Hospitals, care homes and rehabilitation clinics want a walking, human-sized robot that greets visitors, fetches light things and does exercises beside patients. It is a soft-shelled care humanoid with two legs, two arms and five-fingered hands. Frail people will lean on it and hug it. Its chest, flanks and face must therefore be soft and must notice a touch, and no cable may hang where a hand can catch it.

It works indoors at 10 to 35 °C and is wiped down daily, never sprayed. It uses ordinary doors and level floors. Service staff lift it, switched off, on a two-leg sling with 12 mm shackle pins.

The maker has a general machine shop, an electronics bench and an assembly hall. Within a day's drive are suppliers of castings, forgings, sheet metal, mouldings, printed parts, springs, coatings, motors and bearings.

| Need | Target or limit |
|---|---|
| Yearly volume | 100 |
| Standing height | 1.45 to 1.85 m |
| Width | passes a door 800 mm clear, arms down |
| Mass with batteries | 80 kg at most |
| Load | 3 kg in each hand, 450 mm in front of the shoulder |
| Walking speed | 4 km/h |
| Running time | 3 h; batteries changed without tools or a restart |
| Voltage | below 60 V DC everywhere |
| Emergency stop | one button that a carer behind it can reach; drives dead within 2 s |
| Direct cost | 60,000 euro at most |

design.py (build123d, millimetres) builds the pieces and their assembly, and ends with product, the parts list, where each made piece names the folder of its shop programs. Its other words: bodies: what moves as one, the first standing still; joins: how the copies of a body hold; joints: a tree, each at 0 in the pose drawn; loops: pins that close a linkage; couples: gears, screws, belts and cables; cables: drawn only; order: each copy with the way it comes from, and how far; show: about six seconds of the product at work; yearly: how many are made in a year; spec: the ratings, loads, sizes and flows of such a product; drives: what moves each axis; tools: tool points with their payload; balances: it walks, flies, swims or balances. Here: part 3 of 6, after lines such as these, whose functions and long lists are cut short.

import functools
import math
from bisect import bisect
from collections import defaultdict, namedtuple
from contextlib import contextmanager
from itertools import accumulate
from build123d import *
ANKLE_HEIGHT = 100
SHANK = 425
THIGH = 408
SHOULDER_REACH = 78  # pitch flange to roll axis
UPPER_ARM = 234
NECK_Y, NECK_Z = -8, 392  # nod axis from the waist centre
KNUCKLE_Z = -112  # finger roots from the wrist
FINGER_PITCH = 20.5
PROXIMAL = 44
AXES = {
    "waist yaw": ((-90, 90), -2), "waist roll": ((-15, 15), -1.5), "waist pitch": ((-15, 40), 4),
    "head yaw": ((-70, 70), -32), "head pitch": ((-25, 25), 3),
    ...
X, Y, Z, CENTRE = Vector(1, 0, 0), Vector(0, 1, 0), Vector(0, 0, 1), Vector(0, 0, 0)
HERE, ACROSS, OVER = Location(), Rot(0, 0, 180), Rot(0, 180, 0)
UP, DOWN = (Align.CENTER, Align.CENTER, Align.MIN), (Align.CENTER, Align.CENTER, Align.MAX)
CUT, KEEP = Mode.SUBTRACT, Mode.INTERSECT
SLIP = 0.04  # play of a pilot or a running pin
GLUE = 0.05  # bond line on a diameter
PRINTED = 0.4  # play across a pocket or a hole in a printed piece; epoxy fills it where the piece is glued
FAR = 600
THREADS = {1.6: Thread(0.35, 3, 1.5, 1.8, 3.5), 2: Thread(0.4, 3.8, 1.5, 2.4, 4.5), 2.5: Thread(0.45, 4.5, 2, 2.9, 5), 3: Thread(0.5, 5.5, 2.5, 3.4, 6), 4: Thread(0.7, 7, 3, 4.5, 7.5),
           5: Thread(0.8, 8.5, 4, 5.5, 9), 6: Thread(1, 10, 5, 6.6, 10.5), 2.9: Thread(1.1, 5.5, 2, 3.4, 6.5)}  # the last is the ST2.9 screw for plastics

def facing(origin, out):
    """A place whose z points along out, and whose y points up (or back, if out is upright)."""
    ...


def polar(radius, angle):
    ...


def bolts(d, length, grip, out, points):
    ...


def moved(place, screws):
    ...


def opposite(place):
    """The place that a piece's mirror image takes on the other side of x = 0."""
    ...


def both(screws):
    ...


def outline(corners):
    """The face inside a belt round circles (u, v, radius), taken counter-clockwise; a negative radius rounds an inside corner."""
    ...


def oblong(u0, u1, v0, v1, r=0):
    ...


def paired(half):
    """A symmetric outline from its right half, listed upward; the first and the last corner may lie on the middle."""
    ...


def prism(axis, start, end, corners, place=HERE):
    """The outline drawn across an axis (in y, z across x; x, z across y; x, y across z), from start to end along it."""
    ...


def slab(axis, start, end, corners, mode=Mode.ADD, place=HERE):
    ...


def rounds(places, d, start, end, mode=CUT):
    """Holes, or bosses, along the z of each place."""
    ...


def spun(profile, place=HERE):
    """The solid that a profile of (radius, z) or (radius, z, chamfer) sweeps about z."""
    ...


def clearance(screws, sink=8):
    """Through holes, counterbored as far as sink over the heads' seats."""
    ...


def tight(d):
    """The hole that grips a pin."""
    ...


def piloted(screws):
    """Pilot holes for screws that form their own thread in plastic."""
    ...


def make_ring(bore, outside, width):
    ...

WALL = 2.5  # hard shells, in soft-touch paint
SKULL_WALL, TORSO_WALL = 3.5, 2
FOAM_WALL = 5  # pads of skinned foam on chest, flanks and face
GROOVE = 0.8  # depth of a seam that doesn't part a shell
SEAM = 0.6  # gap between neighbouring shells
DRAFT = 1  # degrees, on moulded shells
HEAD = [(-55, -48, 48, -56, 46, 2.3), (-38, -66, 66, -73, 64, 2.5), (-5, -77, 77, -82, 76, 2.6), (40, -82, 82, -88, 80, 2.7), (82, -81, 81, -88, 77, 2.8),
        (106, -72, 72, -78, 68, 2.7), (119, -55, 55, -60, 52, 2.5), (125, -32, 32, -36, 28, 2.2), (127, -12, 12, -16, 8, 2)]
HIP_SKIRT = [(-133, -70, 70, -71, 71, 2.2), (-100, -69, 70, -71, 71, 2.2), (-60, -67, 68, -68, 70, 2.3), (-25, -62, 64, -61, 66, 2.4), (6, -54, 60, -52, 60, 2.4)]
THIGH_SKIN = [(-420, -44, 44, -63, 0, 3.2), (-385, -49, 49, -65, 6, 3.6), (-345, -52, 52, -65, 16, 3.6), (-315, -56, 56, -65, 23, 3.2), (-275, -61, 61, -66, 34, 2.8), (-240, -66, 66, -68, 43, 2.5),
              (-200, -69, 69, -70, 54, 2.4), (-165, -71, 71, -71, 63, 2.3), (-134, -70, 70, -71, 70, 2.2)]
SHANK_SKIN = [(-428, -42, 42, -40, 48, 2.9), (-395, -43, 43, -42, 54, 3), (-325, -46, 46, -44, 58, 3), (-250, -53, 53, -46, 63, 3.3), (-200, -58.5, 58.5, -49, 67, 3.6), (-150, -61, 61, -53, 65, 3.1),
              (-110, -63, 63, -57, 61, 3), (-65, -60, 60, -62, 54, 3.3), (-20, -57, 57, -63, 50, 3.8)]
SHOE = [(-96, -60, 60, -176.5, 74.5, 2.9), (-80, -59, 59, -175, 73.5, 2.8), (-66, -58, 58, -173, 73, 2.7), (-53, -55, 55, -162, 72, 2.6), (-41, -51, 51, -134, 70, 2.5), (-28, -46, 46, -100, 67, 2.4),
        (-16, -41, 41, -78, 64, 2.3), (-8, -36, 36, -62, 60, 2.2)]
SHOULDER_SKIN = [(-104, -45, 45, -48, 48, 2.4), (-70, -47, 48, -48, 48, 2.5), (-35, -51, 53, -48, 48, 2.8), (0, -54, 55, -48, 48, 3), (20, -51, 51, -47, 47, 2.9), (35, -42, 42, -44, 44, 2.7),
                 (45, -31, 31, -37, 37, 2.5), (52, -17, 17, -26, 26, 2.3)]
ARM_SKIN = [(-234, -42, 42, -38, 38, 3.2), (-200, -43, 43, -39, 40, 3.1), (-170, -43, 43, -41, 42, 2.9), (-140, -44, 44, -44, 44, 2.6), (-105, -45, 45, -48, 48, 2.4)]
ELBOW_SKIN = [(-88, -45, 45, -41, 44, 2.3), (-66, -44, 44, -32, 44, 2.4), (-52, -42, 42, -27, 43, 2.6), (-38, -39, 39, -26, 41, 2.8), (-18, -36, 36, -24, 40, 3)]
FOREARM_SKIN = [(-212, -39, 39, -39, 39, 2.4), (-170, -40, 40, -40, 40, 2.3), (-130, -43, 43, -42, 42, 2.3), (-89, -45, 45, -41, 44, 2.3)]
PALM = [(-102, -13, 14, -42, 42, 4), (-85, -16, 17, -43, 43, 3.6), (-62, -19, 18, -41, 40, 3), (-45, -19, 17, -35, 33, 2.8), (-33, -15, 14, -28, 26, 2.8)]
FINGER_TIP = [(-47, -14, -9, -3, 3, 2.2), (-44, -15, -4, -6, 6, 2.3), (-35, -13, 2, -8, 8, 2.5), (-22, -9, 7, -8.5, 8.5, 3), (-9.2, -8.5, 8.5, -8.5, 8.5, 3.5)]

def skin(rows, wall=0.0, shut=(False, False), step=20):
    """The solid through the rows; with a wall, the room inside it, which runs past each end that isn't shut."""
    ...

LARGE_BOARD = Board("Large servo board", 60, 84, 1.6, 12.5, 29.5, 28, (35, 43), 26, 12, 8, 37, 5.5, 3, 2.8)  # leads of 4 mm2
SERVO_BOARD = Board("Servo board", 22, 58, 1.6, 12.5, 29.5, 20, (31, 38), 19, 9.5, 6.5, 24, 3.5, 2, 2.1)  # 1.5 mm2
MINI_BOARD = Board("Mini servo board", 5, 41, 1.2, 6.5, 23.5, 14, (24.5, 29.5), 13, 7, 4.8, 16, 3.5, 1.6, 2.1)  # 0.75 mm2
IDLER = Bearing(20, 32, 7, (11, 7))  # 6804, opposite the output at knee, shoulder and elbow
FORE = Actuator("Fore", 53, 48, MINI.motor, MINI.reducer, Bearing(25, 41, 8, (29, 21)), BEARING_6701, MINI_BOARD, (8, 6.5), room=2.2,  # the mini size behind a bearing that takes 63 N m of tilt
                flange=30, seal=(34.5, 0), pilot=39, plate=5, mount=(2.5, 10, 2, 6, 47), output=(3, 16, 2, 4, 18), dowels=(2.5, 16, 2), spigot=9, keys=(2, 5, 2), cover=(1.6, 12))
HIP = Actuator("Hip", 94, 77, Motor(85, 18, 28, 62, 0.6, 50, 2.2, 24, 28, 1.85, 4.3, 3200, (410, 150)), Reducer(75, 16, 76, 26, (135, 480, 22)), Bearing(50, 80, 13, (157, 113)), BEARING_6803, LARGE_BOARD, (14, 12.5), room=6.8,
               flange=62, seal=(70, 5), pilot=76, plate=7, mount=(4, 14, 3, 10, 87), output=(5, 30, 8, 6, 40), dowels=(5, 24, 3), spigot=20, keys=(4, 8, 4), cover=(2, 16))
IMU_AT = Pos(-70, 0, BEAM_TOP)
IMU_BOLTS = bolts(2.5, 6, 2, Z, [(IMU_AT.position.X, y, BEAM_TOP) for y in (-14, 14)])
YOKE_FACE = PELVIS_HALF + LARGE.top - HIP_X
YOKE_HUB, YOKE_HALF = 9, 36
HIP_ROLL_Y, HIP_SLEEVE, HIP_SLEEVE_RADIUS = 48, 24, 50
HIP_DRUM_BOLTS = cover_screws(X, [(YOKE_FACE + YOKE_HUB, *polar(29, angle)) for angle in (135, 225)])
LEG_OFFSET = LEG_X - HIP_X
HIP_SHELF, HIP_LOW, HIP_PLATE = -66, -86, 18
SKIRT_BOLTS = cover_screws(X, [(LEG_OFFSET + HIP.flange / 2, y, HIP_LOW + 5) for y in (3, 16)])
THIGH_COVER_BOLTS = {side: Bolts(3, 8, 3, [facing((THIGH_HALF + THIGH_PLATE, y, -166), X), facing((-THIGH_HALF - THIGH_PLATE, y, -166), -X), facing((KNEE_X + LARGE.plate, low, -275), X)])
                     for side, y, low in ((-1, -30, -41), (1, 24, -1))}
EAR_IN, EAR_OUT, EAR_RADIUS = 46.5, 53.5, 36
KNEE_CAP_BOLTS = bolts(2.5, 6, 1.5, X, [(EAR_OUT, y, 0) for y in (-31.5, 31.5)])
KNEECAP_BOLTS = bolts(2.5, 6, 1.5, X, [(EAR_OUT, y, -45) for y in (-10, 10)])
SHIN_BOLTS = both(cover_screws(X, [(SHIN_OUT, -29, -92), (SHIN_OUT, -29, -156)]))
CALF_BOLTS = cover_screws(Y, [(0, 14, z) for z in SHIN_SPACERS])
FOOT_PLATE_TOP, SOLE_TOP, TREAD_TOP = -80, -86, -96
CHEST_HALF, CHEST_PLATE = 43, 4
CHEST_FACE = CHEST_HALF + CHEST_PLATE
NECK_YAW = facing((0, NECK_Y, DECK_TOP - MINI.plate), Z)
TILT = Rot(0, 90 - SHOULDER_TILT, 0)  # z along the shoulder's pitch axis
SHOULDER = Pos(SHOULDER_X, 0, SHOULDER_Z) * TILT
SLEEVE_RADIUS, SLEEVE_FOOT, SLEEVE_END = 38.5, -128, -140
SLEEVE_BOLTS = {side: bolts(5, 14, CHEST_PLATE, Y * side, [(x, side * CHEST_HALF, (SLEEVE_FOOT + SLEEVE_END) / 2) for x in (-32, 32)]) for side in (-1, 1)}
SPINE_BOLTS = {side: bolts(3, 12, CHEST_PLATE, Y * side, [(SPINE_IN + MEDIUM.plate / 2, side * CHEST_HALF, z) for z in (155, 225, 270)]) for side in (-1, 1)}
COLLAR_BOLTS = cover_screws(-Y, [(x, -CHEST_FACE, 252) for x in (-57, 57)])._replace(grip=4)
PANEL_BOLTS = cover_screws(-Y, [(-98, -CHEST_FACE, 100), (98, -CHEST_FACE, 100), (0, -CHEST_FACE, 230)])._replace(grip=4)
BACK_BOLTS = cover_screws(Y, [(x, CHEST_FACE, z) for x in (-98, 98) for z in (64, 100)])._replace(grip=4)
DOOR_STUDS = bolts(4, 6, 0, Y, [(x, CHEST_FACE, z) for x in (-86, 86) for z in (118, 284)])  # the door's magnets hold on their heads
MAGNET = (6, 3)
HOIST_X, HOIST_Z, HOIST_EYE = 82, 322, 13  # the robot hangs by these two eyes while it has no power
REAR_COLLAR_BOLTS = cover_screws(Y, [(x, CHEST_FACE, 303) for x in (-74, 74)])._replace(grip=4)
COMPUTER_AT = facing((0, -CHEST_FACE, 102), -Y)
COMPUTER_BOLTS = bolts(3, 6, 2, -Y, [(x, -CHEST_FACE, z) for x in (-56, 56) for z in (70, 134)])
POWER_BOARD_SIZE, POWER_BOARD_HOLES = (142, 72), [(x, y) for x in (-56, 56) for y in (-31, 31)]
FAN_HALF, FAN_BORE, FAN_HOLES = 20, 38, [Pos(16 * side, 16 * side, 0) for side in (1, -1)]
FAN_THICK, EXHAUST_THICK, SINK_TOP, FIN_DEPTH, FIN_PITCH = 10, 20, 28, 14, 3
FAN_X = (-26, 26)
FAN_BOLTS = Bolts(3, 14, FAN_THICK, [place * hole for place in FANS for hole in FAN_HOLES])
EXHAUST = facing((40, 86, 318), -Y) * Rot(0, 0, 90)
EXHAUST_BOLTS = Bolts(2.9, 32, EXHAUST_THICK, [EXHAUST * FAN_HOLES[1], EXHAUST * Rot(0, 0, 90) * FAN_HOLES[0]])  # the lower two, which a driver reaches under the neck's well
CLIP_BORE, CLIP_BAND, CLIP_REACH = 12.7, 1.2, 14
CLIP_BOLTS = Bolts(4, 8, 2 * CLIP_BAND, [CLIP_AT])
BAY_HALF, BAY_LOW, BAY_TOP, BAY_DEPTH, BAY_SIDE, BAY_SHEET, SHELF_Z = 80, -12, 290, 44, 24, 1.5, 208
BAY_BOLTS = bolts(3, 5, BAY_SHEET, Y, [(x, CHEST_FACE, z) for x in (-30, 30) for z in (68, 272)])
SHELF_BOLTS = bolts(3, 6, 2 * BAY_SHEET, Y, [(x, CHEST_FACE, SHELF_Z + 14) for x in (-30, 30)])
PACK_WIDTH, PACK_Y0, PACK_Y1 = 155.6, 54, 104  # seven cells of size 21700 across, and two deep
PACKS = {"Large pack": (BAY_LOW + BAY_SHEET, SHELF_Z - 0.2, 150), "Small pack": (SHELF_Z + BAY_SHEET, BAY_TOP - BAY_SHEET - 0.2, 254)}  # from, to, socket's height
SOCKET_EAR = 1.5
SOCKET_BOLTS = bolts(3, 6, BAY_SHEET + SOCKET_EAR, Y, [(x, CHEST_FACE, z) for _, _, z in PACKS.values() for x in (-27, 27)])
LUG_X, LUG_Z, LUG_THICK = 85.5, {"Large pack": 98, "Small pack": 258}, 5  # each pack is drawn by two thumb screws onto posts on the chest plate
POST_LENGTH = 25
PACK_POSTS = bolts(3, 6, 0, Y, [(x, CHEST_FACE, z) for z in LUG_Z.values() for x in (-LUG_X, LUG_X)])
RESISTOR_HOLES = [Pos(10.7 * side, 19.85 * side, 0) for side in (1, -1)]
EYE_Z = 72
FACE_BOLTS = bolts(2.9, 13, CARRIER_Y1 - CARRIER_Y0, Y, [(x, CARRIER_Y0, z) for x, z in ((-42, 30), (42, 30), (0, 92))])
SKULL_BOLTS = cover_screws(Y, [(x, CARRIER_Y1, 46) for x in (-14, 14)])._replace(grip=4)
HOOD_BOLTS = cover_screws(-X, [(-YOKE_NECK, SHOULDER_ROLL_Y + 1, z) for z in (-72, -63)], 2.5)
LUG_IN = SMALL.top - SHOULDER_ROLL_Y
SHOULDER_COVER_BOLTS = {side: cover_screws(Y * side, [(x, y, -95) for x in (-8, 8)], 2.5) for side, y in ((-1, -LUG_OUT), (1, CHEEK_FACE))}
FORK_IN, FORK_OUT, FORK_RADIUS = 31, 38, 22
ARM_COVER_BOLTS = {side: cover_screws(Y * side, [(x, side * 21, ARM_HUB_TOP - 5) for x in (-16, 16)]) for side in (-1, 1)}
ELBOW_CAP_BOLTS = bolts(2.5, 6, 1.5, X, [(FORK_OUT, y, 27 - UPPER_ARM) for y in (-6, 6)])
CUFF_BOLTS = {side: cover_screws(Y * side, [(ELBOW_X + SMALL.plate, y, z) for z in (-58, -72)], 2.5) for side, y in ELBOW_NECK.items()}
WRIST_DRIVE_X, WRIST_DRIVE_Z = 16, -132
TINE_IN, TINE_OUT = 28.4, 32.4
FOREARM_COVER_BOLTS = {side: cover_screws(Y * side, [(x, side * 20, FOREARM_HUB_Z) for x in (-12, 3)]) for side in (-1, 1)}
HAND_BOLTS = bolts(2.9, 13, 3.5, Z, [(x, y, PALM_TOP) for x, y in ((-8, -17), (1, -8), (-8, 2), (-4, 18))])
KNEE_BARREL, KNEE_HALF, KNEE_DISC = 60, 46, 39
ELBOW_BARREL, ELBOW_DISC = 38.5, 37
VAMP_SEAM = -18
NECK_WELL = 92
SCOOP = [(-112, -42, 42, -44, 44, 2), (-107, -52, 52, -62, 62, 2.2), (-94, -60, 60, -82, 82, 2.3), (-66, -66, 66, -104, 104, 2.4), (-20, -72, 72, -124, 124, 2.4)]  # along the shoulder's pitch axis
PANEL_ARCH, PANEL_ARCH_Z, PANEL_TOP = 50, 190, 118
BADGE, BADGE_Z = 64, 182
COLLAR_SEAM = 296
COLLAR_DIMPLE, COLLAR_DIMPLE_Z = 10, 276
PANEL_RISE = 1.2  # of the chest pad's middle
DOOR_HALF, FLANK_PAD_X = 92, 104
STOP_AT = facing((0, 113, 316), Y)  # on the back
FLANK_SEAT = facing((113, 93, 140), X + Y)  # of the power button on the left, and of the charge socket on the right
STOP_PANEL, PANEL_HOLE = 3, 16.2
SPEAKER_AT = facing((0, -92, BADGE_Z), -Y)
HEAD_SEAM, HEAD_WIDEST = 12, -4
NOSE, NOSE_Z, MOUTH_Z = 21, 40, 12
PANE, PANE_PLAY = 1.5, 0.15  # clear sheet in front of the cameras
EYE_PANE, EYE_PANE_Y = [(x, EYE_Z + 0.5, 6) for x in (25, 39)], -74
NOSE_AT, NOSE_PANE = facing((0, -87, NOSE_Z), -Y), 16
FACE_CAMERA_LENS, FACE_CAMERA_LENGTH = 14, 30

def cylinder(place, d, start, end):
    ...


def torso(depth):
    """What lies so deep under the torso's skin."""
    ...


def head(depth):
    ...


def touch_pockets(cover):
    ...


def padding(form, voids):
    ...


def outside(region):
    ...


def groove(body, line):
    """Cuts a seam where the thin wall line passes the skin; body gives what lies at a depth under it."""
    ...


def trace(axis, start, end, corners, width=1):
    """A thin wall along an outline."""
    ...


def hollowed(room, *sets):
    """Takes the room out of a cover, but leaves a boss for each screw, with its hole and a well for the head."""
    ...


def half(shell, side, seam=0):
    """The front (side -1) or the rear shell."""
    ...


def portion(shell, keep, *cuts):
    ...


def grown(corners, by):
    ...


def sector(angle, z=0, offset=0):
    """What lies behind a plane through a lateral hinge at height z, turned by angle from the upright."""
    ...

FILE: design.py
def make_hip_drum():
    start, end, radius, place = YOKE_FACE + YOKE_HUB, 22, 35, facing(CENTRE, X)
    ring = lambda x, width, depth: [(radius, x), (radius - depth, x + width / 4), (radius - depth, x + width * 3 / 4), (radius, x + width)]
    with BuildPart() as drum:
        add(spun([(0, start), (radius, start), *ring(-38, 2, 1), *ring(-11, 5, 2), (radius, end - 3), (26, end - 3), (26, end, 1), (16, end), (15, end - 1), (13, end - 1), (12, end), (0, end)], place))
        fillet(drum.edges().filter_by(GeomType.CIRCLE).group_by(SortBy.RADIUS)[-1].sort_by(Axis.X)[-1], 8)
        core = cylinder(place, 2 * (radius - GROOVE), start, end)
        add(trace("y", -FAR, 0, oblong(-33, -14, -21, 21, 3)).cut(core), mode=CUT)  # a panel in front,
        for z in (-7, 7):
            add(prism("y", -FAR, 0, oblong(-30, -17, z - 0.5, z + 0.5)).cut(core), mode=CUT)  # with two slots
        hollowed(spun([(0, start), (radius - 4, start), (radius - 4, end - 6, 5), (0, end - 6)], place), HIP_DRUM_BOLTS)
        slab("y", HIP_ROLL_Y - HIP.top - HIP_PLATE - 4.5, FAR, oblong(-FAR, FAR, -FAR, FAR), CUT)
    return drum.part


@functools.cache
def make_hip_skirt():
    """Drawn about the thigh's axis."""
    with BuildPart() as skirt:
        add(skin(HIP_SKIRT))
        groove(functools.partial(skin, HIP_SKIRT), trace("y", -FAR, 0, [(50, -55, 6), (50, -72, 5)], 1.4))  # an oval under the hip
        hollowed(skin(HIP_SKIRT, WALL), moved(Pos(-LEG_OFFSET, 0, 0), SKIRT_BOLTS))
        slab("y", -FAR, FAR, [(-80, -50, 46), (12, -9, 34), (62, 30, 0), (-130, 30, 0)], CUT)
        slab("y", 25, FAR, [(-LEG_OFFSET, 0, HIP_SLEEVE_RADIUS + 2)], CUT)
        _, y, z = HIP_DRUM_BOLTS.places[1].position
        slab("x", 0, FAR, [(y, z, 5), (y, z - 26, 5)], CUT)  # a driver reaches the drum's lower screw here
    return skirt.part


def knee_tongue(gap):
    """The thigh's cover ends over the knee in a round tongue."""
    return prism("y", -FAR, FAR, grown(paired([(0, 52, 55), (100, 64, 1), (100, FAR, 1)]), gap))


@functools.cache
def thigh_shell():
    knee = Pos(0, 0, -THIGH) * facing(CENTRE, X)
    with BuildPart() as shell:
        add(skin(THIGH_SKIN))
        add(knee_tongue(-SEAM).moved(Pos(0, 0, -THIGH)), mode=KEEP)
        add(spun([(0, -KNEE_HALF), (KNEE_BARREL, -KNEE_HALF, 2), (KNEE_BARREL, KNEE_HALF, 2), (0, KNEE_HALF)], knee))
        hollowed(skin(THIGH_SKIN, WALL, (True, False)).cut(prism("z", -FAR, 24 - THIGH, oblong(-FAR, FAR, -FAR, FAR))), *THIGH_COVER_BOLTS.values())
        rounds([knee], 2 * (KNEE_BARREL - WALL), WALL - KNEE_HALF, KNEE_HALF - WALL)
        rounds([knee], 2 * KNEE_DISC + 2, -70, 70)
    return shell.part


@functools.cache
def make_thigh_cover(side):
    return half(thigh_shell(), side, -8)


@functools.cache
def shank_shell():
    hood, wide = KNEE_BARREL + 1.2, EAR_IN + 0.3
    with BuildPart() as shell:
        add(spun([(0, -wide - 4), (hood + WALL, -wide - 4), (hood + WALL, wide + 4), (0, wide + 4)], facing(CENTRE, X)))
        fillet(shell.edges().filter_by(GeomType.CIRCLE), 5)
        slab("x", -FAR, FAR, oblong(-FAR, FAR, 18, FAR), CUT)
        add(knee_tongue(0), mode=CUT)
        add(skin(SHANK_SKIN))
        add(sector(30), mode=CUT)
        hollowed(skin(SHANK_SKIN, WALL).cut(sector(30, 0, WALL), prism("z", -26, 0, oblong(-FAR, FAR, -FAR, FAR))), SHIN_BOLTS, CALF_BOLTS, both(KNEECAP_BOLTS))
        slab("x", -wide, wide, [(0, 0, hood)], CUT)
        slab("x", -70, 70, [(0, 0, KNEE_DISC + SEAM)], CUT)
        slab("x", -EAR_OUT - 0.3, EAR_OUT + 0.3, oblong(0, 60, -56, 0), CUT)
        slab("x", -EAR_OUT - 0.3, EAR_OUT + 0.3, oblong(-36, 0, -30, 0), CUT)
        slab("y", -FAR, 0, oblong(-25, 25, -FAR, -389, 20), CUT)  # the cross shows here
        slab("y", 12, FAR, oblong(-39, 39, -FAR, -365, 20), CUT)
        slab("x", -FAR, FAR, oblong(8, FAR, -FAR, -410, 12), CUT)
    return shell.part


def knee_seam(gap):
    return prism("y", -FAR, 15 + gap, grown(paired([(14, -52, 34), (75, -52, 1), (75, 60, 1)]), gap))


def calf_seam(gap):
    return prism("x", -FAR, FAR, grown([(-16, -405, 5), (200, -409, 1), (200, 0, 1), (16, 0, 1), (3, -120, -12), (23, -190, 45)], gap))


def make_kneecap():
    return portion(shank_shell(), knee_seam(-SEAM / 2))


def make_shin_cover():
    return portion(shank_shell(), prism("z", -FAR, 0, oblong(-FAR, FAR, -FAR, FAR)), knee_seam(SEAM / 2), calf_seam(SEAM / 2))


def make_calf_cover():
    return portion(shank_shell(), calf_seam(-SEAM / 2), knee_seam(SEAM / 2))


def joint_cap(radius, inside, face, neck, channel, screws):
    """The round cap over the ear of a fork; the ear leaves it through neck, and a cable runs in channel, if it has one."""
    place, top = facing(CENTRE, X), face + 5
    with BuildPart() as cap:
        add(spun([(0, inside), (radius, inside), (radius, top), (radius * 0.68, top), (radius * 0.66, top - 0.6), (radius * 0.6, top - 0.6), (radius * 0.56, top + 0.6), (0, top + 0.6)], place))
        fillet(cap.edges().filter_by(GeomType.CIRCLE).group_by(SortBy.RADIUS)[-1].sort_by(Axis.X)[-1], 3.5)
        rounds([place], 2 * radius - 4, inside, face)
        rounds([place], IDLER.od - 2, face, face + 0.6)  # clear of the idler's inner ring
        slab("x", inside, face, neck, CUT)
        for side in (1, -1) if channel else ():
            slab("x", inside, face + 3.4, [(0, 0, 6), (side * channel[0], channel[1], 4)], CUT)
        clearance(screws)
    return cap.part


def make_knee_disc():
    return joint_cap(KNEE_DISC, EAR_IN + 0.2, EAR_OUT, oblong(-36.5, 36.5, -60, -8), None, KNEE_CAP_BOLTS)


def make_elbow_disc():
    return joint_cap(ELBOW_DISC, FORK_IN + 0.2, FORK_OUT, oblong(-21, 21, 0, 60), (19, 21), moved(Pos(0, 0, UPPER_ARM), ELBOW_CAP_BOLTS))


def shoe_room():
    return skin([(z - WALL, x0 + WALL, x1 - WALL, y0 + WALL, y1 - WALL, n) for z, x0, x1, y0, y1, n in SHOE], step=8)


def make_shoe():
    with BuildPart() as shoe:
        add(skin(SHOE, step=8))
        for out in (X, -X):  # a round groove parts vamp and heel
            line = [max(skin(SHOE, step=8).find_intersection_points(Axis((0, VAMP_SEAM, z), out)), key=lambda hit: hit[0].dot(out))[0] + out * GROOVE for z in range(FOOT_PLATE_TOP - 4, -20, 6)]
            path = Edge.make_spline(line)
            add(Solid.sweep(Face(Wire.make_circle(2 * GROOVE, Plane(path @ 0, z_dir=path % 0))), path), mode=CUT)
        add(shoe_room(), mode=CUT)
        slab("z", -FAR, FOOT_PLATE_TOP, oblong(-FAR, FAR, -FAR, FAR), CUT)
        with BuildSketch(Plane.XY.offset(-32)):
            add(outline(oblong(-37, 37, -53, 55, 23)))
        extrude(amount=32, taper=-DRAFT, mode=CUT)
        slab("x", -FAR, FAR, [(-12, -2, 30), (28, 30, 18), (-50, 30, 18)], CUT)
    return shoe.part


def waist_opening():
    return prism("z", -60, -14, oblong(-78, 78, -94, 78, 45)).fuse(prism("y", -FAR, -40, oblong(-62, 62, -80, -14, 16)))  # the arch keeps the pad's edge blunt


@functools.cache
def torso_shell():
    def dents(wall):
        scoop = skin(SCOOP, -wall, (True, False)).moved(SHOULDER)
        rim = prism("z", -wall, 100, oblong(-200, 200, -200, 200), Pos(0, NECK_Y, 355) * Rot(8, 0, 0))
        return scoop, scoop.mirror(Plane.YZ), rim, Solid.make_sphere(NECK_WELL + wall).moved(Pos(0, NECK_Y, NECK_Z) * Rot(0, 0, 90))

    room = torso(TORSO_WALL)
    with BuildPart() as shell:
        add(torso(0))
        for dent, behind in zip(dents(0), dents(TORSO_WALL)):
            add(dent, mode=CUT)
            room = room.cut(behind)
        hollowed(room, COLLAR_BOLTS, REAR_COLLAR_BOLTS, BACK_BOLTS)
        rounds([SHOULDER, opposite(SHOULDER)], 2 * SLEEVE_RADIUS + 1, -118, -100)
        rounds([NECK_YAW], 66, 0, 30)
        add(waist_opening(), mode=CUT)
    return shell.part


def panel_outline(gap):
    return prism("y", -FAR, -SEAM / 2 if gap < 0 else SEAM, grown(paired([(200, -100, 1), (200, PANEL_TOP - 1, 1), (112, PANEL_TOP + 40, -40), (0, PANEL_ARCH_Z, PANEL_ARCH)]), gap))


def light_outline(gap):
    return prism("y", -FAR, 0, [(0, PANEL_ARCH_Z, PANEL_ARCH + 7 + gap)]).cut(prism("z", 0, PANEL_ARCH_Z + 22 - gap, oblong(-FAR, FAR, -FAR, FAR)))


def door_outline(gap):
    """The middle of the back."""
    return prism("y", 77 - gap, FAR, oblong(-DOOR_HALF - gap, DOOR_HALF + gap, -FAR, FAR))


def flank_outline(gap):
    return prism("x", FLANK_PAD_X - gap, FAR, oblong(-10 - gap, FAR, -10 - gap, PANEL_TOP + gap))


def back_outline(gap):
    return prism("y", SEAM / 2 if gap < 0 else -SEAM / 2, FAR, oblong(-FAR, FAR, -FAR, COLLAR_SEAM + gap))


def badge_hole():
    return prism("y", -FAR, 0, [(0, BADGE_Z, BADGE / 2)])


def make_chest_panel():
    """The hard shell behind the chest pad."""
    with BuildPart() as panel:
        add(torso(FOAM_WALL))
        hollowed(torso(FOAM_WALL + TORSO_WALL), PANEL_BOLTS)
        add(panel_outline(-SEAM / 2), mode=KEEP)
        for void in (waist_opening(), badge_hole()):
            add(void, mode=CUT)
        touch_pockets("Chest panel")
    return panel.part


def chest_pad():
    """A pad's outer form, and what is taken out of it."""
    middle = portion(torso(-PANEL_RISE), prism("y", -FAR, 0, paired([(58, 20, 30), (0, PANEL_ARCH_Z, PANEL_ARCH - 4)])))
    wells = [cylinder(place, THREADS[PANEL_BOLTS.d].sink + 0.4, 0, 120) for place in PANEL_BOLTS.places]
    return torso(0).fuse(middle), [outside(panel_outline(-SEAM / 2)), torso(FOAM_WALL), waist_opening(), badge_hole(), *wells]


def make_chest_pad():
    return padding(*chest_pad())


def make_badge():
    """Lit from behind; the speaker plays through its ring of holes."""
    front = 105.5 + SPEAKER_AT.position.Y
    with BuildPart() as badge:
        add(spun([(18, 0), (22, 0), (22, 2), (BADGE / 2 - GLUE, 2), (BADGE / 2 - GLUE, front, 1), (20, front), (19, front - 0.6), (18, front), (0, front), (0, front - 3), (18, front - 3)], SPEAKER_AT))
        rounds([SPEAKER_AT * Pos(*polar(13, 30 * k)) for k in range(12)], 1.6, 0, front)
    return badge.part


def make_light_guide():
    return portion(torso_shell(), light_outline(-GLUE), panel_outline(SEAM / 2))


def make_collar():
    dimple = prism("y", -FAR, 0, [(0, COLLAR_DIMPLE_Z, COLLAR_DIMPLE / 2)]).cut(torso(0.6))
    return portion(torso_shell(), prism("z", PANEL_TOP - 5, FAR, oblong(-FAR, FAR, -FAR, 0)), panel_outline(SEAM / 2), back_outline(SEAM / 2), light_outline(0), dimple)


def panel_seat(place, d, depth):
    rounds([place], d, -depth, 0, Mode.ADD)
    rounds([place], 24, -18, -STOP_PANEL)
    rounds([place], PANEL_HOLE, -STOP_PANEL, 0)

def make_rear_collar():
    x, y, z = EXHAUST.position
    with BuildPart() as collar:
        add(portion(torso_shell(), prism("z", COLLAR_SEAM + SEAM / 2, FAR, oblong(-FAR, FAR, 0, FAR))))
        panel_seat(STOP_AT, 30, 13)
        for side in (1, -1):
            slab("x", side * (HOIST_X - 2), side * FAR, oblong(CHEST_HALF - 13, CHEST_FACE + 13, HOIST_Z - 11, HOIST_Z + 20, 6), CUT)  # a shackle reaches the hoisting eye here
            duct = prism("y", y, FAR, oblong(side * x - FAN_HALF, side * x + FAN_HALF, z - FAN_HALF, z + FAN_HALF, 3))
            add(portion(duct, torso(TORSO_WALL / 2), prism("y", 0, FAR, [(side * x, z, FAN_BORE / 2 - 0.5)])))
            for row in (-15, -9, -3, 3, 9, 15):
                reach = 9 if abs(row) > 10 else 15 if abs(row) > 5 else 17
                slab("y", y, FAR, oblong(side * x - reach, side * x + reach, z + row - 2, z + row + 2, 1.9), CUT)  # air outlets
        piloted(both(EXHAUST_BOLTS))
    return collar.part


@functools.cache
def make_flank_cover():
    with BuildPart() as cover:
        add(portion(torso_shell(), prism("x", 0, FAR, oblong(-FAR, FAR, -FAR, FAR)), door_outline(SEAM / 2)))
        add(portion(torso(TORSO_WALL / 2), flank_outline(TORSO_WALL), torso(FOAM_WALL + TORSO_WALL)))  # a tray
        add(flank_outline(0).cut(torso(FOAM_WALL)), mode=CUT)  # for the pad
        add(back_outline(-SEAM / 2), mode=KEEP)
        touch_pockets("Flank cover")
        panel_seat(FLANK_SEAT, 28, 6)
        add(make_ring(21, 28, 2.5).moved(FLANK_SEAT))  # a rim guards the button
    return cover.part


def flank_pad():
    return torso(0), [outside(portion(flank_outline(-SEAM / 2), back_outline(-SEAM / 2))), torso(FOAM_WALL)]


@functools.cache
def make_flank_pad():
    return padding(*flank_pad())


def make_battery_door():
    """Four sockets sit on screw heads, with a magnet in each; it is pulled off by its hem."""
    stud = DOOR_STUDS.d
    with BuildPart() as door:
        add(portion(torso_shell(), back_outline(-SEAM / 2)))
        add(door_outline(-SEAM / 2), mode=KEEP)
        for place in DOOR_STUDS.places:
            add(portion(cylinder(place, 10, 1, 120), torso(TORSO_WALL / 2)))
        rounds(DOOR_STUDS.places, THREADS[stud].head + 0.4, 0, stud)
        rounds(DOOR_STUDS.places, MAGNET[0] + 2 * GLUE, stud, stud + MAGNET[1])
        for side in (1, -1):
            for z in range(10, 50, 9):
                slab("y", 70, FAR, oblong(*sorted((side * 30, side * 70)), z, z + 3, 1.4), CUT)  # air inlets
    return door.part


def ear(side):
    with BuildPart() as disc:
        Cylinder(22, 20)
        fillet(disc.edges().filter_by(GeomType.CIRCLE), 8)
    return disc.part.moved(facing((side * 56, 32, 109), Y))


def eye_outline(side, gap):
    return prism("y", -FAR, -60, grown([(side * 20, EYE_Z + 1, 8), (side * 54, EYE_Z, 10)], gap))


def nose_outline(gap):
    return prism("y", -FAR, -60, [(0, NOSE_Z, NOSE / 2 + gap)])


def mouth_outline(gap):
    return prism("y", -FAR, -60, grown([(0, MOUTH_Z - 3, 5), (0, MOUTH_Z + 4, 3.5)], gap))


def face_openings():
    return [eye_outline(1, 0), eye_outline(-1, 0), nose_outline(0), mouth_outline(0)]


def behind_face():
    return prism("y", HEAD_SEAM - SEAM / 2, FAR, oblong(-FAR, FAR, -FAR, FAR))


def make_face_shell():
    """The hard shell behind the face pad."""
    with BuildPart() as face:
        add(head(FOAM_WALL))
        add(head(FOAM_WALL + WALL).cut(*[cylinder(p, 8, 0, -80) for p in FACE_BOLTS.places]), mode=CUT)
        slab("z", -FAR, HEAD[0][0] + 1, oblong(-FAR, FAR, -FAR, FAR), CUT)
        for void in (behind_face(), *face_openings()):
            add(void, mode=CUT)
        piloted(FACE_BOLTS)
        touch_pockets("Face shell")
    return face.part


def face_pad():
    """Its hollow runs straight back from where the head is widest, so that it comes off the core."""
    widest = head(FOAM_WALL - 0.3).intersect(Face.make_rect(FAR, FAR, Plane.XZ.offset(-HEAD_WIDEST))).faces()[0]
    return head(0), [behind_face(), Solid.extrude(widest, Y * 30), head(FOAM_WALL), *face_openings()]


def make_face_pad():
    return padding(*face_pad())


def make_skull():
    with BuildPart() as skull:
        add(head(0))
        for side in (1, -1):
            add(ear(side))
        hollowed(head(SKULL_WALL), SKULL_BOLTS)
        add(prism("y", HEAD_SEAM + SEAM / 2, FAR, oblong(-FAR, FAR, -FAR, FAR)).fuse(*[cylinder(p, 10.2, -1, 60) for p in SKULL_BOLTS.places]), mode=KEEP)
        groove(head, trace("x", -FAR, FAR, [(36, 36, 19), (36, 68, 19)], 1.4))  # round the temples
    return skull.part


@functools.cache
def make_eye_bezel():
    """Lies at the bottom of the pad's opening, and holds the pane close in front of a lens of the depth camera."""
    back = EYE_PANE_Y + 1.5
    with BuildPart() as bezel:
        add(portion(head(FOAM_WALL), eye_outline(1, -GLUE), portion(head(FOAM_WALL + WALL), prism("y", back, 0, oblong(-FAR, FAR, -FAR, FAR)))))
        slab("y", -FAR, EYE_PANE_Y, grown(EYE_PANE, PANE_PLAY), CUT)
        slab("y", -FAR, 0, grown(EYE_PANE, -1), CUT)
    return bezel.part


def make_eye_lens():
    with BuildPart() as lens:
        slab("y", EYE_PANE_Y - PANE, EYE_PANE_Y, EYE_PANE)
    return lens.part


def make_nose_bezel():
    """Holds the colour camera by its lens, behind a pane."""
    barrel, seat, rim = FACE_CAMERA_LENS / 2 + GLUE, NOSE_PANE / 2 + PANE_PLAY, NOSE / 2 - GLUE
    with BuildPart() as bezel:
        add(spun([(barrel, -12, 0.3), (rim, -12, 0.3), (rim, 2, 0.8), (seat, 2), (seat, 0), (barrel, 0)], NOSE_AT))
    return bezel.part


def make_mouth_grille():
    with BuildPart() as grille:
        add(portion(head(FOAM_WALL), mouth_outline(-GLUE), head(FOAM_WALL + WALL)))
        rounds([facing((0, -60, MOUTH_Z + z), -Y) for z in (-4, 0, 4)], 1.5, 0, 40)
    return grille.part


@functools.cache
def make_shoulder_hood():
    """Drawn with z along the pitch axis."""
    def form(wall):
        with BuildPart() as solid:
            Cylinder(48 - wall, 84 - 2 * wall, rotation=(90, 0, 0))
            fillet(solid.edges().filter_by(GeomType.CIRCLE), 27 - wall)
            slab("z", 0.5 - SHOULDER_REACH - wall, -20, oblong(wall - 38, 38 - wall, wall - 37.5, 37.5 - wall, 16 - wall))
        return solid.part

    outer, core, room = form(0), form(0.6), form(2)
    with BuildPart() as hood:
        add(outer)
        hollowed(room, HOOD_BOLTS)
        slab("x", -1, FAR, oblong(-FAR, FAR, -FAR, FAR), CUT)
        for side in (1, -1):
            slab("y", side * FAR, side * (LUG_IN - 0.6), [(0, 0, 27.5), (-5, 60, 25)], CUT)  # the arm's fork swings here
            add(prism("y", side * 10, side * 11, oblong(-FAR, FAR, -FAR, FAR)).cut(core), mode=CUT)  # grooves
        add(prism("z", -57, -56, oblong(-FAR, FAR, -FAR, FAR)).cut(core), mode=CUT)
        add(trace("y", -FAR, 0, oblong(-27, -6, -72, -44, 4)).cut(core), mode=CUT)  # a panel in front
    return hood.part


@functools.cache
def shoulder_shell():
    low, high = AXES["shoulder roll"][0]
    way = lambda roll: (Rot(0, roll, 0) * TILT * Pos(0, 0, -150)).position
    with BuildPart() as shell:
        add(skin(SHOULDER_SKIN))
        groove(functools.partial(skin, SHOULDER_SKIN), trace("y", -FAR, 0, [(-27, -72, 3), (-27, -84, 4)], 1.4))  # an oval on the inner side
        hollowed(skin(SHOULDER_SKIN, WALL), *SHOULDER_COVER_BOLTS.values())
        slab("y", -38.5, 38.5, [(0, 0, 0), *[(way(roll).X, way(roll).Z, 0) for roll in (high, (low + high) / 2, low)]], CUT)
        slab("z", -150, 0, oblong(-40, 20, -38.4, 38.4, 20), CUT, Rot(0, high, 0) * TILT)
        rounds([Rot(0, low, 0) * TILT], 2 * SLEEVE_RADIUS + 5, -150, -20)
    return shell.part


@functools.cache
def make_shoulder_cover(side):
    return half(shoulder_shell(), side)


@functools.cache
def arm_shell():
    with BuildPart() as shell:
        add(skin(ARM_SKIN))
        add(sector(203, -UPPER_ARM), mode=CUT)
        hollowed(skin(ARM_SKIN, WALL).cut(sector(203, -UPPER_ARM, WALL)), *ARM_COVER_BOLTS.values())
        slab("x", -70, 70, [(0, -UPPER_ARM, ELBOW_DISC + SEAM)], CUT)
        slab("x", -FORK_IN - 0.3, FORK_IN + 0.3, [(0, -UPPER_ARM, ELBOW_BARREL + 1)], CUT)
        slab("x", -FORK_OUT - 0.3, FORK_OUT + 0.3, oblong(-15, 15, -UPPER_ARM, 48 - UPPER_ARM), CUT)
        slab("y", -FAR, 0, oblong(-FORK_IN - 0.2, FORK_IN + 0.2, -FAR, 64 - UPPER_ARM, 18), CUT)  # takes the forearm at full bend
    return shell.part


def make_arm_cover(side):
    return half(arm_shell(), side, 4)


@functools.cache
def elbow_shell():
    wide = FORK_IN - 0.5
    rings = [(ELBOW_BARREL - depth, x + along) for x in (-17, 17) for depth, along in ((0, -1), (GROOVE, -0.4), (GROOVE, 0.4), (0, 1))]
    with BuildPart() as shell:
        add(skin(ELBOW_SKIN))
        add(spun([(0, -wide), (ELBOW_BARREL, -wide), *rings, (ELBOW_BARREL, wide), (0, wide)], facing(CENTRE, X)))
        hollowed(skin(ELBOW_SKIN, WALL, (False, True)), *CUFF_BOLTS.values())
        slab("x", -wide, wide, [(0, 0, ELBOW_BARREL - WALL)], CUT)
        for side in (1, -1):
            slab("x", side * wide, side * 70, [(0, 0, ELBOW_BARREL + 0.5)], CUT)
    return shell.part


@functools.cache
def make_elbow_cover(side):
    return half(elbow_shell(), side, 2)


@functools.cache
def forearm_shell():
    with BuildPart() as shell:
        add(skin(FOREARM_SKIN))
        cuff = prism("z", -0.5, 0.5, oblong(-60, 60, -60, 60), Pos(0, 0, -172) * Rot(-20, 0, 0))
        groove(functools.partial(skin, FOREARM_SKIN), cuff.fuse(trace("y", -60, 0, [(-24, -188, 6), (-14, -162, 8)])))  # the cuff's seam, and an oval beside it
        hollowed(skin(FOREARM_SKIN, WALL), *FOREARM_COVER_BOLTS.values())
        slab("x", -TINE_OUT - 0.5, -TINE_IN + 2, [(0, WRIST_DRIVE_Z, FORE.ring + 0.6)], CUT)  # clear of the inner plate's ring
    return shell.part


@functools.cache
def make_forearm_cover(side):
    return half(forearm_shell(), side)


# ---------------------------------------------------------------- hands
# A finger joint turns about y and bends toward -x; its worm gear motor lies at +z.
FINGER_RADIUS, FINGER_HALF = 8.5, 9
HEAD_HALF, FORK_HALF, SLOT_HALF = 4, 4.3, 5.8  # motor's head, the fork round its wheel, and the slot that takes the link too
MOTOR_SECTION, MOTOR_START, MOTOR_END = (-6, 7, -6, 6), 12, 44
SQUARE, SQUARE_PLAY = 4, 0.3  # knuckle shaft, of key steel, and its play in a printed hole
WHEEL_HUB = 4.9
FINGER_LEVER = 4.6  # link pins lie this far off a joint's axis, both along and across the finger
LINK_PIN, MIDDLE_PIN = 2, 2.5
FINGER_LINK = math.hypot(PROXIMAL, 2 * FINGER_LEVER)
FINGERS = {name: Pos(0, (k - 1.5) * FINGER_PITCH, KNUCKLE_Z) for k, name in enumerate(("index", "middle", "ring", "little"))}
THUMB_SWING = Pos(0, -26, -52) * Rot(-90, 0, 0)
THUMB_SLANT = 24
THUMB_BEND = Pos(0, 40, -50) * Rot(90 - THUMB_SLANT, 0, 0) * Rot(0, 0, -90)
PALM_SEAM = MOTOR_SECTION[1]
PALM_BOLTS = bolts(2.9, 9.5, 3, X, [(PALM_SEAM, y, z) for y, z in ((-FINGER_PITCH, -84), (FINGER_PITCH, -84), (25, -56))])
HAND_BOARD = (-10, 17, -66, -42)
PAD_FLOOR, PAD = -13.5, oblong(-30, 30, -97, -68, 8)


def make_finger_motor():
    with BuildPart() as motor:
        slab("z", MOTOR_START, MOTOR_END, oblong(*MOTOR_SECTION, 1.5))
        slab("y", -HEAD_HALF, HEAD_HALF, [(0, 0, WHEEL_HUB + 0.8), (5, MOTOR_START, 0), (-5, MOTOR_START, 0), (-FINGER_LEVER, FINGER_LEVER, 2.4)])
        slab("y", -HEAD_HALF, HEAD_HALF, [(0, 0, WHEEL_HUB + SLIP)], CUT)
        slab("y", -HEAD_HALF, HEAD_HALF, [(-FINGER_LEVER, FINGER_LEVER, tight(LINK_PIN) / 2)], CUT)
    return motor.part


def square_hole(play):
    slab("y", -FINGER_HALF, FINGER_HALF, oblong(*[side * (SQUARE + play) / 2 for side in (-1, 1, -1, 1)]), CUT)


def make_finger_wheel():
    with BuildPart() as wheel:
        slab("y", -HEAD_HALF - 0.1, HEAD_HALF + 0.1, [(0, 0, WHEEL_HUB)])
        square_hole(SLIP)
    return wheel.part


def make_knuckle_shaft():
    with BuildPart() as shaft:
        Box(SQUARE, 2 * FINGER_HALF - 1, SQUARE)
    return shaft.part


def knuckle_fork():
    """Its cheeks bear on the wheel's faces, and keep the finger from sliding sideways."""
    slab("y", -FORK_HALF, FORK_HALF, oblong(-12, 6, -8, 12), CUT)
    slab("y", -FORK_HALF, FORK_HALF, oblong(0, 12, -0.8, 12), CUT)
    square_hole(SQUARE_PLAY)


def make_proximal():
    with BuildPart() as finger:
        slab("y", -FINGER_HALF, FINGER_HALF, [(0, 0, FINGER_RADIUS), (0, -PROXIMAL, FINGER_RADIUS)])
        fillet(finger.faces().filter_by(Axis.Y).edges(), 2.5)
        knuckle_fork()
        slab("y", -SLOT_HALF, SLOT_HALF, oblong(-12, 12, -PROXIMAL - 12, FINGER_RADIUS + 0.8 - PROXIMAL), CUT)
        slab("y", HEAD_HALF, SLOT_HALF, [(-12, -PROXIMAL, 0), (7.3, -PROXIMAL, 0), (7.3, -12, 0), (-0.5, -6, 0), (-0.5, 12, 0), (-12, 12, 0)], CUT)  # the link runs here
        slab("y", -FINGER_HALF, FINGER_HALF, [(0, -PROXIMAL, (MIDDLE_PIN + PRINTED / 2) / 2)], CUT)
    return finger.part


def make_distal():
    with BuildPart() as finger:
        add(skin(FINGER_TIP))
        groove(functools.partial(skin, FINGER_TIP), prism("z", -27, -26, oblong(-20, 20, -20, 20)))  # marks off the last segment
        slab("y", -HEAD_HALF, HEAD_HALF, [(0, 0, FINGER_RADIUS), (0, -9, 6)])
        slab("y", 0.25 - SLOT_HALF, SLOT_HALF - 0.25, [(0, 0, 2.2)])
        slab("y", -SLOT_HALF, SLOT_HALF, [(0, 0, MIDDLE_PIN / 2 + 0.1)], CUT)
        slab("y", -HEAD_HALF, HEAD_HALF, [(FINGER_LEVER, FINGER_LEVER, (LINK_PIN + PRINTED / 2) / 2)], CUT)
    return finger.part


def make_finger_link():
    with BuildPart() as link:
        slab("z", 0, 1.2, [(0, 0, 2.3), (5, -4.3, -3), (FINGER_LINK - 5, -4.3, -3), (FINGER_LINK, 0, 2.3), (FINGER_LINK - 5, 4.3, -3), (5, 4.3, -3)])
        rounds([HERE, Pos(FINGER_LINK, 0, 0)], LINK_PIN + 0.2, 0, 1.2)
    return link.part


def make_thumb_base():
    corner = lambda x: (*(THUMB_BEND * Pos(x, 0, 10)).position.to_tuple()[1:], 0)
    with BuildPart() as base:
        slab("x", -FINGER_RADIUS, FINGER_RADIUS, [(-FINGER_HALF, 0, 0), (-FINGER_HALF, -18, 0), (0, -32, 11), corner(10), corner(-9), (FINGER_HALF + 4, -23, -4), (FINGER_HALF, 0, 0)])
        fillet(base.faces().filter_by(Axis.X).edges().filter_by(lambda e: e.center().Z < -1), 2)
        slab("y", -FINGER_HALF, FINGER_HALF, [(0, 0, FINGER_RADIUS - 0.1)])
        knuckle_fork()
        slab("z", 0, MOTOR_END, grown(oblong(*MOTOR_SECTION, 1.5), PRINTED / 2), CUT, THUMB_BEND)
        rounds([THUMB_BEND], 3.4, MOTOR_END, MOTOR_END + 25)  # its leads
    return base.part


def make_thumb_tip():
    with BuildPart() as tip:
        slab("y", -FINGER_HALF, FINGER_HALF, [(0, 0, FINGER_RADIUS + 0.3), (0, -8, FINGER_RADIUS + 0.3)])
        fillet(tip.faces().filter_by(Axis.Y).edges(), 2.5)
        add(skin(FINGER_TIP))
        knuckle_fork()
    return tip.part


@functools.cache
def palm_solid():
    (x0, x1, y0, y1), play = MOTOR_SECTION, PRINTED / 2
    with BuildPart() as palm:
        add(skin(PALM))
        seams = [oblong(-FAR, FAR, -77, -76), *[oblong(y - 0.5, y + 0.5, low, top) for y, low, top in ((-10, -FAR, -76), (10, -FAR, -76), (-14, -77, 0))]]
        groove(functools.partial(skin, PALM), Part() + [prism("x", PALM_SEAM + 2, 30, seam) for seam in seams])  # on the back of the hand
        for place in (*FINGERS.values(), THUMB_SWING):
            slab("z", MOTOR_START - play, MOTOR_END + play, oblong(x0 - play, x1, y0 - play, y1 + play), CUT, place)
            slab("z", 0, MOTOR_START, oblong(x0 - 1, x1, -HEAD_HALF - 0.2, HEAD_HALF + 0.2), CUT, place)
        slab("z", -30, 9.6, oblong(-30, 30, -FINGER_HALF - 1.4, FINGER_HALF + 1.4), CUT, THUMB_SWING)
        slab("x", PALM_SEAM, PALM_SEAM + 5, oblong(*HAND_BOARD), CUT)
        slab("x", -5, PALM_SEAM + 2, oblong(-34, 34, -69, -63.2), CUT)  # the motors' leads
        slab("x", 2, PALM_SEAM + 2, oblong(7, 13, -44, 0), CUT)
        slab("x", PALM_SEAM - 3, PALM_SEAM + 3, oblong(-45, 8, -42, -37), CUT)  # the thumb's leads
        slab("x", PAD_FLOOR, -30, grown(PAD, 0.3), CUT)
        piloted(HAND_BOLTS)
        piloted(PALM_BOLTS)
        clearance(PALM_BOLTS, 20)
    return palm.part


@functools.cache
def make_palm():
    return portion(palm_solid(), prism("x", -50, PALM_SEAM, oblong(-FAR, FAR, -FAR, FAR)))


@functools.cache
def make_hand_back():
    return portion(palm_solid(), prism("x", PALM_SEAM, 50, oblong(-FAR, FAR, -FAR, FAR)))


def make_palm_pad():
    with BuildPart() as pad:
        slab("x", PAD_FLOOR - 4, PAD_FLOOR, PAD)
    return pad.part


# ---------------------------------------------------------------- battery bay and electrics
BEND = 1.5  # inside radius
BAY_NOTCH = 7
SOCKET = (24, 10)
SHELF_HALF, SHELF_LEG = 41, 24
# for the bay's own screws, and round the heads of the frame's
BAY_HOLES = [(BAY_BOLTS.places + SHELF_BOLTS.places + SOCKET_BOLTS.places, THREADS[3].clear), (both(moved(SHOULDER, SLEEVE_BOLTS[1])).places[::2] + both(SPINE_BOLTS[1]).places, 10)]


def channel(u0, u1, v0, v1):
    """The section of a sheet with its ends bent up toward +v."""
    t, r = BAY_SHEET, BEND
    return [(u0 + t + r, v0 + t + r, t + r), (u1 - t - r, v0 + t + r, t + r), (u1, v1, 0), (u1 - t, v1, 0), (u1 - t - r, v0 + t + r, -r), (u0 + t + r, v0 + t + r, -r), (u0 + t, v1, 0), (u0, v1, 0)]


def make_battery_bay():
    back = CHEST_FACE + BAY_DEPTH
    with BuildPart() as bay:
        slab("z", BAY_LOW + BAY_NOTCH, BAY_TOP - BAY_NOTCH, channel(-BAY_HALF, BAY_HALF, CHEST_FACE, CHEST_FACE + BAY_SIDE))
        slab("z", BAY_NOTCH - BAY_HALF, BAY_HALF - BAY_NOTCH, channel(-BAY_TOP, -BAY_LOW, CHEST_FACE, back), place=Rot(0, 90, 0))
        for places, d in BAY_HOLES:
            rounds(places, d, 0, 8)
        for _, _, z in PACKS.values():
            slab("y", CHEST_FACE, CHEST_FACE + BAY_SHEET, oblong(-SOCKET[0] / 2, SOCKET[0] / 2, z - SOCKET[1] / 2, z + SOCKET[1] / 2, 1), CUT)
    return bay.part


def make_battery_shelf():
    t, r, y = BAY_SHEET, BEND, CHEST_FACE + BAY_SHEET
    with BuildPart() as shelf:
        slab("x", -SHELF_HALF, SHELF_HALF, [(y + t + r, SHELF_Z + t + r, t + r), (CHEST_FACE + BAY_DEPTH, SHELF_Z, 0), (CHEST_FACE + BAY_DEPTH, SHELF_Z + t, 0),
                                            (y + t + r, SHELF_Z + t + r, -r), (y + t, SHELF_Z + SHELF_LEG, 0), (y, SHELF_Z + SHELF_LEG, 0)])
        clearance(SHELF_BOLTS, 0)
    return shelf.part


def make_pack(name):
    """Its ribs stand on the bay's wall and its lugs on the posts, so the socket bears no load. It is gripped by the lugs."""
    (low, top, _), z, side_x, seat = PACKS[name], LUG_Z[name], PACK_WIDTH / 2, CHEST_FACE + POST_LENGTH
    with BuildPart() as pack:
        slab("z", low, top, paired([(side_x - 3, PACK_Y0 + 3, 3), (side_x - 16, PACK_Y1 - 16, 16)]))
        for side in (1, -1):
            slab("z", low + 3, top - 3, oblong(*sorted((side * 68, side * 74)), CHEST_FACE + BAY_SHEET, PACK_Y0))
        slab("y", seat, seat + LUG_THICK, oblong(-LUG_X - 5.5, LUG_X + 5.5, z - 12, z + 12, 5))
        rounds([facing((x, seat, z), Y) for x in (-LUG_X, LUG_X)], THREADS[3].clear, 0, LUG_THICK)
    return pack.part


def make_pack_post():
    with BuildPart() as post:
        with BuildSketch():
            RegularPolygon(2.75, 6, major_radius=False)
        extrude(amount=POST_LENGTH)
        rounds([HERE], PACK_POSTS.d, 0, -PACK_POSTS.length, Mode.ADD)
        rounds([HERE], PACK_POSTS.d, POST_LENGTH - 8, POST_LENGTH)
    return post.part


def make_thumb_screw():
    with BuildPart() as screw:
        add(spun([(0, -10), (1.5, -10, 0.4), (1.5, 0), (3, 0), (3, 5), (6, 5, 0.3), (6, 7.5, 0.3), (0, 7.5)]))
    return screw.part


def make_cable_clip():
    loop = (-CLIP_REACH, CLIP_BORE / 2 + CLIP_BAND)
    with BuildPart() as clip:
        slab("y", -5, 5, [(*loop, CLIP_BORE / 2 + CLIP_BAND)])
        slab("z", 0, CLIP_BOLTS.grip, [(0, 0, 5), (-CLIP_REACH, 5, 0), (-CLIP_REACH, -5, 0)])
        slab("y", -5, 5, [(*loop, CLIP_BORE / 2)], CUT)
        rounds([HERE], THREADS[CLIP_BOLTS.d].clear, 0, CLIP_BOLTS.grip)
    return clip.part


def make_pack_socket():
    seat = CHEST_FACE + BAY_SHEET
    with BuildPart() as socket:
        slab("y", CHEST_HALF, seat, oblong(-SOCKET[0] / 2 + 0.2, SOCKET[0] / 2 - 0.2, -SOCKET[1] / 2 + 0.2, SOCKET[1] / 2 - 0.2, 1))
        slab("y", seat, seat + SOCKET_EAR, oblong(-32, 32, -8, 8, 4))
        slab("y", seat, PACK_Y0, oblong(-16, 16, -8, 8, 2))
        rounds([facing((p.position.X, seat, 0), Y) for p in SOCKET_BOLTS.places[:2]], THREADS[SOCKET_BOLTS.d].clear, 0, SOCKET_EAR)
    return socket.part


def make_brake_resistor():
    with BuildPart() as resistor:
        slab("z", 0, 2, oblong(-14.5, 14.5, -24.5, 24.5, 1))
        slab("y", -24.5, 24.5, oblong(-7, 7, 0, 15, 1))
        for side in (1, -1):
            rounds([facing((0, side * 24.5, 8), Y * side)], 2.5, 0, 10, Mode.ADD)  # solder tags
        rounds(RESISTOR_HOLES, 3.2, 0, 2)
    return resistor.part


def make_computer():
    """Its sockets stand along its ends, and on the rib between its fans."""
    posts = [Pos(x, 0, SINK_TOP) * hole for x in FAN_X for hole in FAN_HOLES]
    with BuildPart() as computer:
        slab("z", 0, 2, oblong(-61, 61, -38, 38, 3))
        slab("z", 2, SINK_TOP, oblong(-50, 50, -40, 40, 3))
        with Locations(*[(x, 0, SINK_TOP) for x in FAN_X]):
            with GridLocations(FIN_PITCH, 1, 14, 1):
                Box(FIN_PITCH - 1, 80, FIN_DEPTH, align=DOWN, mode=CUT)  # cooling fins
        rounds(posts, 5.6, -FIN_DEPTH, 0, Mode.ADD)
        rounds(posts, FAN_BOLTS.d, -6, 0)
        clearance(moved(COMPUTER_AT.inverse(), COMPUTER_BOLTS), 0)
    return computer.part


def make_power_board():
    w, h = POWER_BOARD_SIZE
    with BuildPart() as board:
        slab("z", 0, 1.6, oblong(-w / 2, w / 2, -h / 2, h / 2))
        rounds([Pos(x, y, 0) for x, y in POWER_BOARD_HOLES], 3.2, 0, 1.6)
    return board.part


def make_fan(thickness):
    """It blows toward -z, through its struts."""
    with BuildPart() as fan:
        slab("z", 0, thickness, oblong(-FAN_HALF, FAN_HALF, -FAN_HALF, FAN_HALF, 3))
        rounds([HERE], FAN_BORE, 0, thickness)
        rounds([HERE], 20, 0, thickness - 1, Mode.ADD)
        with PolarLocations(14.5, 4):
            Box(11, 2, 2, align=UP)
        rounds([Rot(0, 0, angle) * hole for hole in FAN_HOLES for angle in (0, 90)], 3.4, 0, thickness)
    return fan.part


def make_light_module():
    with BuildPart() as module:
        slab("z", 0, 3, oblong(-9, 9, -5, 5, 1))
    return module.part


def make_sensor_hub():
    with BuildPart() as module:
        slab("z", 0, 4, oblong(-14, 14, -11, 11, 1))
    return module.part


def make_speaker():
    with BuildPart() as speaker:
        add(spun([(0, -18), (13, -18), (13, -10), (20, -3), (22, -3), (22, 0), (18, 0), (6, -6), (0, -4)]))
    return speaker.part


def make_stop_button():
    with BuildPart() as button:
        add(spun([(0, -30), (7, -30), (7, -12), (8, -12), (8, 0), (10, 0), (10, 8), (15, 8), (15, 16, 3), (0, 17)]))
    return button.part


def make_power_button():
    with BuildPart() as button:
        add(spun([(0, -28), (7, -28), (7, -12), (8, -12), (8, 0), (9, 0), (9, 2, 0.6), (6.2, 2), (6.2, 1.5), (6, 1.5), (6, 2), (0, 2)]))
    return button.part


def make_charge_socket():
    with BuildPart() as socket:
        add(spun([(0, -20), (6, -20), (6, -12), (8, -12), (8, 0), (9.5, 0), (9.5, 5, 0.6), (6.2, 5), (6.2, -4), (0, -4)]))
    return socket.part


def make_stop_nut():
    with BuildPart() as nut:
        with BuildSketch(Plane.XY.offset(-STOP_PANEL - 4)):
            RegularPolygon(9.5, 6, major_radius=False)
            Circle(8, mode=CUT)
        extrude(amount=4)
    return nut.part


def make_imu():
    with BuildPart() as imu:
        slab("z", 0, 2, oblong(-9, 9, -18, 18, 2))
        slab("z", 2, 9, oblong(-9, 9, -9, 9, 1))
        clearance(moved(IMU_AT.inverse(), IMU_BOLTS), 0)
    return imu.part


def make_camera():
    with BuildPart() as camera:
        slab("z", 0, 25, [(-32.5, 0, 12.5), (32.5, 0, 12.5)])
        rounds([Pos(x, 0, 25) for x in (-32.5, 32.5)], 12, 0, -1)
        rounds([Pos(x, 0, 0) for x in (-22.5, 22.5)], 3, 0, 6)
    return camera.part


def make_face_camera():
    with BuildPart() as camera:
        slab("z", 0, 6, oblong(-8, 8, -8, 8, 1))
        rounds([HERE], FACE_CAMERA_LENS, 6, FACE_CAMERA_LENGTH, Mode.ADD)
    return camera.part


def make_hand_controller():
    y0, y1, z0, z1 = HAND_BOARD
    with BuildPart() as module:
        Box(4.9, y1 - y0 - 0.2, z1 - z0 - 0.2)
    return module.part


# ---------------------------------------------------------------- how it goes together
TRUNK = ("pelvis", "waist", "gimbal", "torso", "waist crank", "waist link", "neck", "head")
SPLAY = math.radians(AXES["hip roll"][1])
HIP_HEIGHT = ANKLE_HEIGHT + (THIGH + SHANK) * math.cos(SPLAY) - LEG_OFFSET * math.sin(SPLAY)
FRAME = {"pelvis": Pos(0, 0, HIP_HEIGHT)}
STRAIGHT = {"pelvis": HERE}  # each link of the left side when standing straight
PLACES, BODIES = defaultdict(list), defaultdict(list)
JOINS, JOINTS, LOOPS, COUPLES, DRIVES, ORDER, CABLES = [], [], [], [], [], [], []
OPEN = [ORDER]  # the group that is being built, last
SCREWS, PINS, SEATS = {}, {}, {}  # every screw in metal is set with medium thread locker
ROTOR_RINGS = {MINI_BOARD: "Mini rotor encoder ring", SERVO_BOARD: "Rotor encoder ring", LARGE_BOARD: "Large rotor encoder ring"}
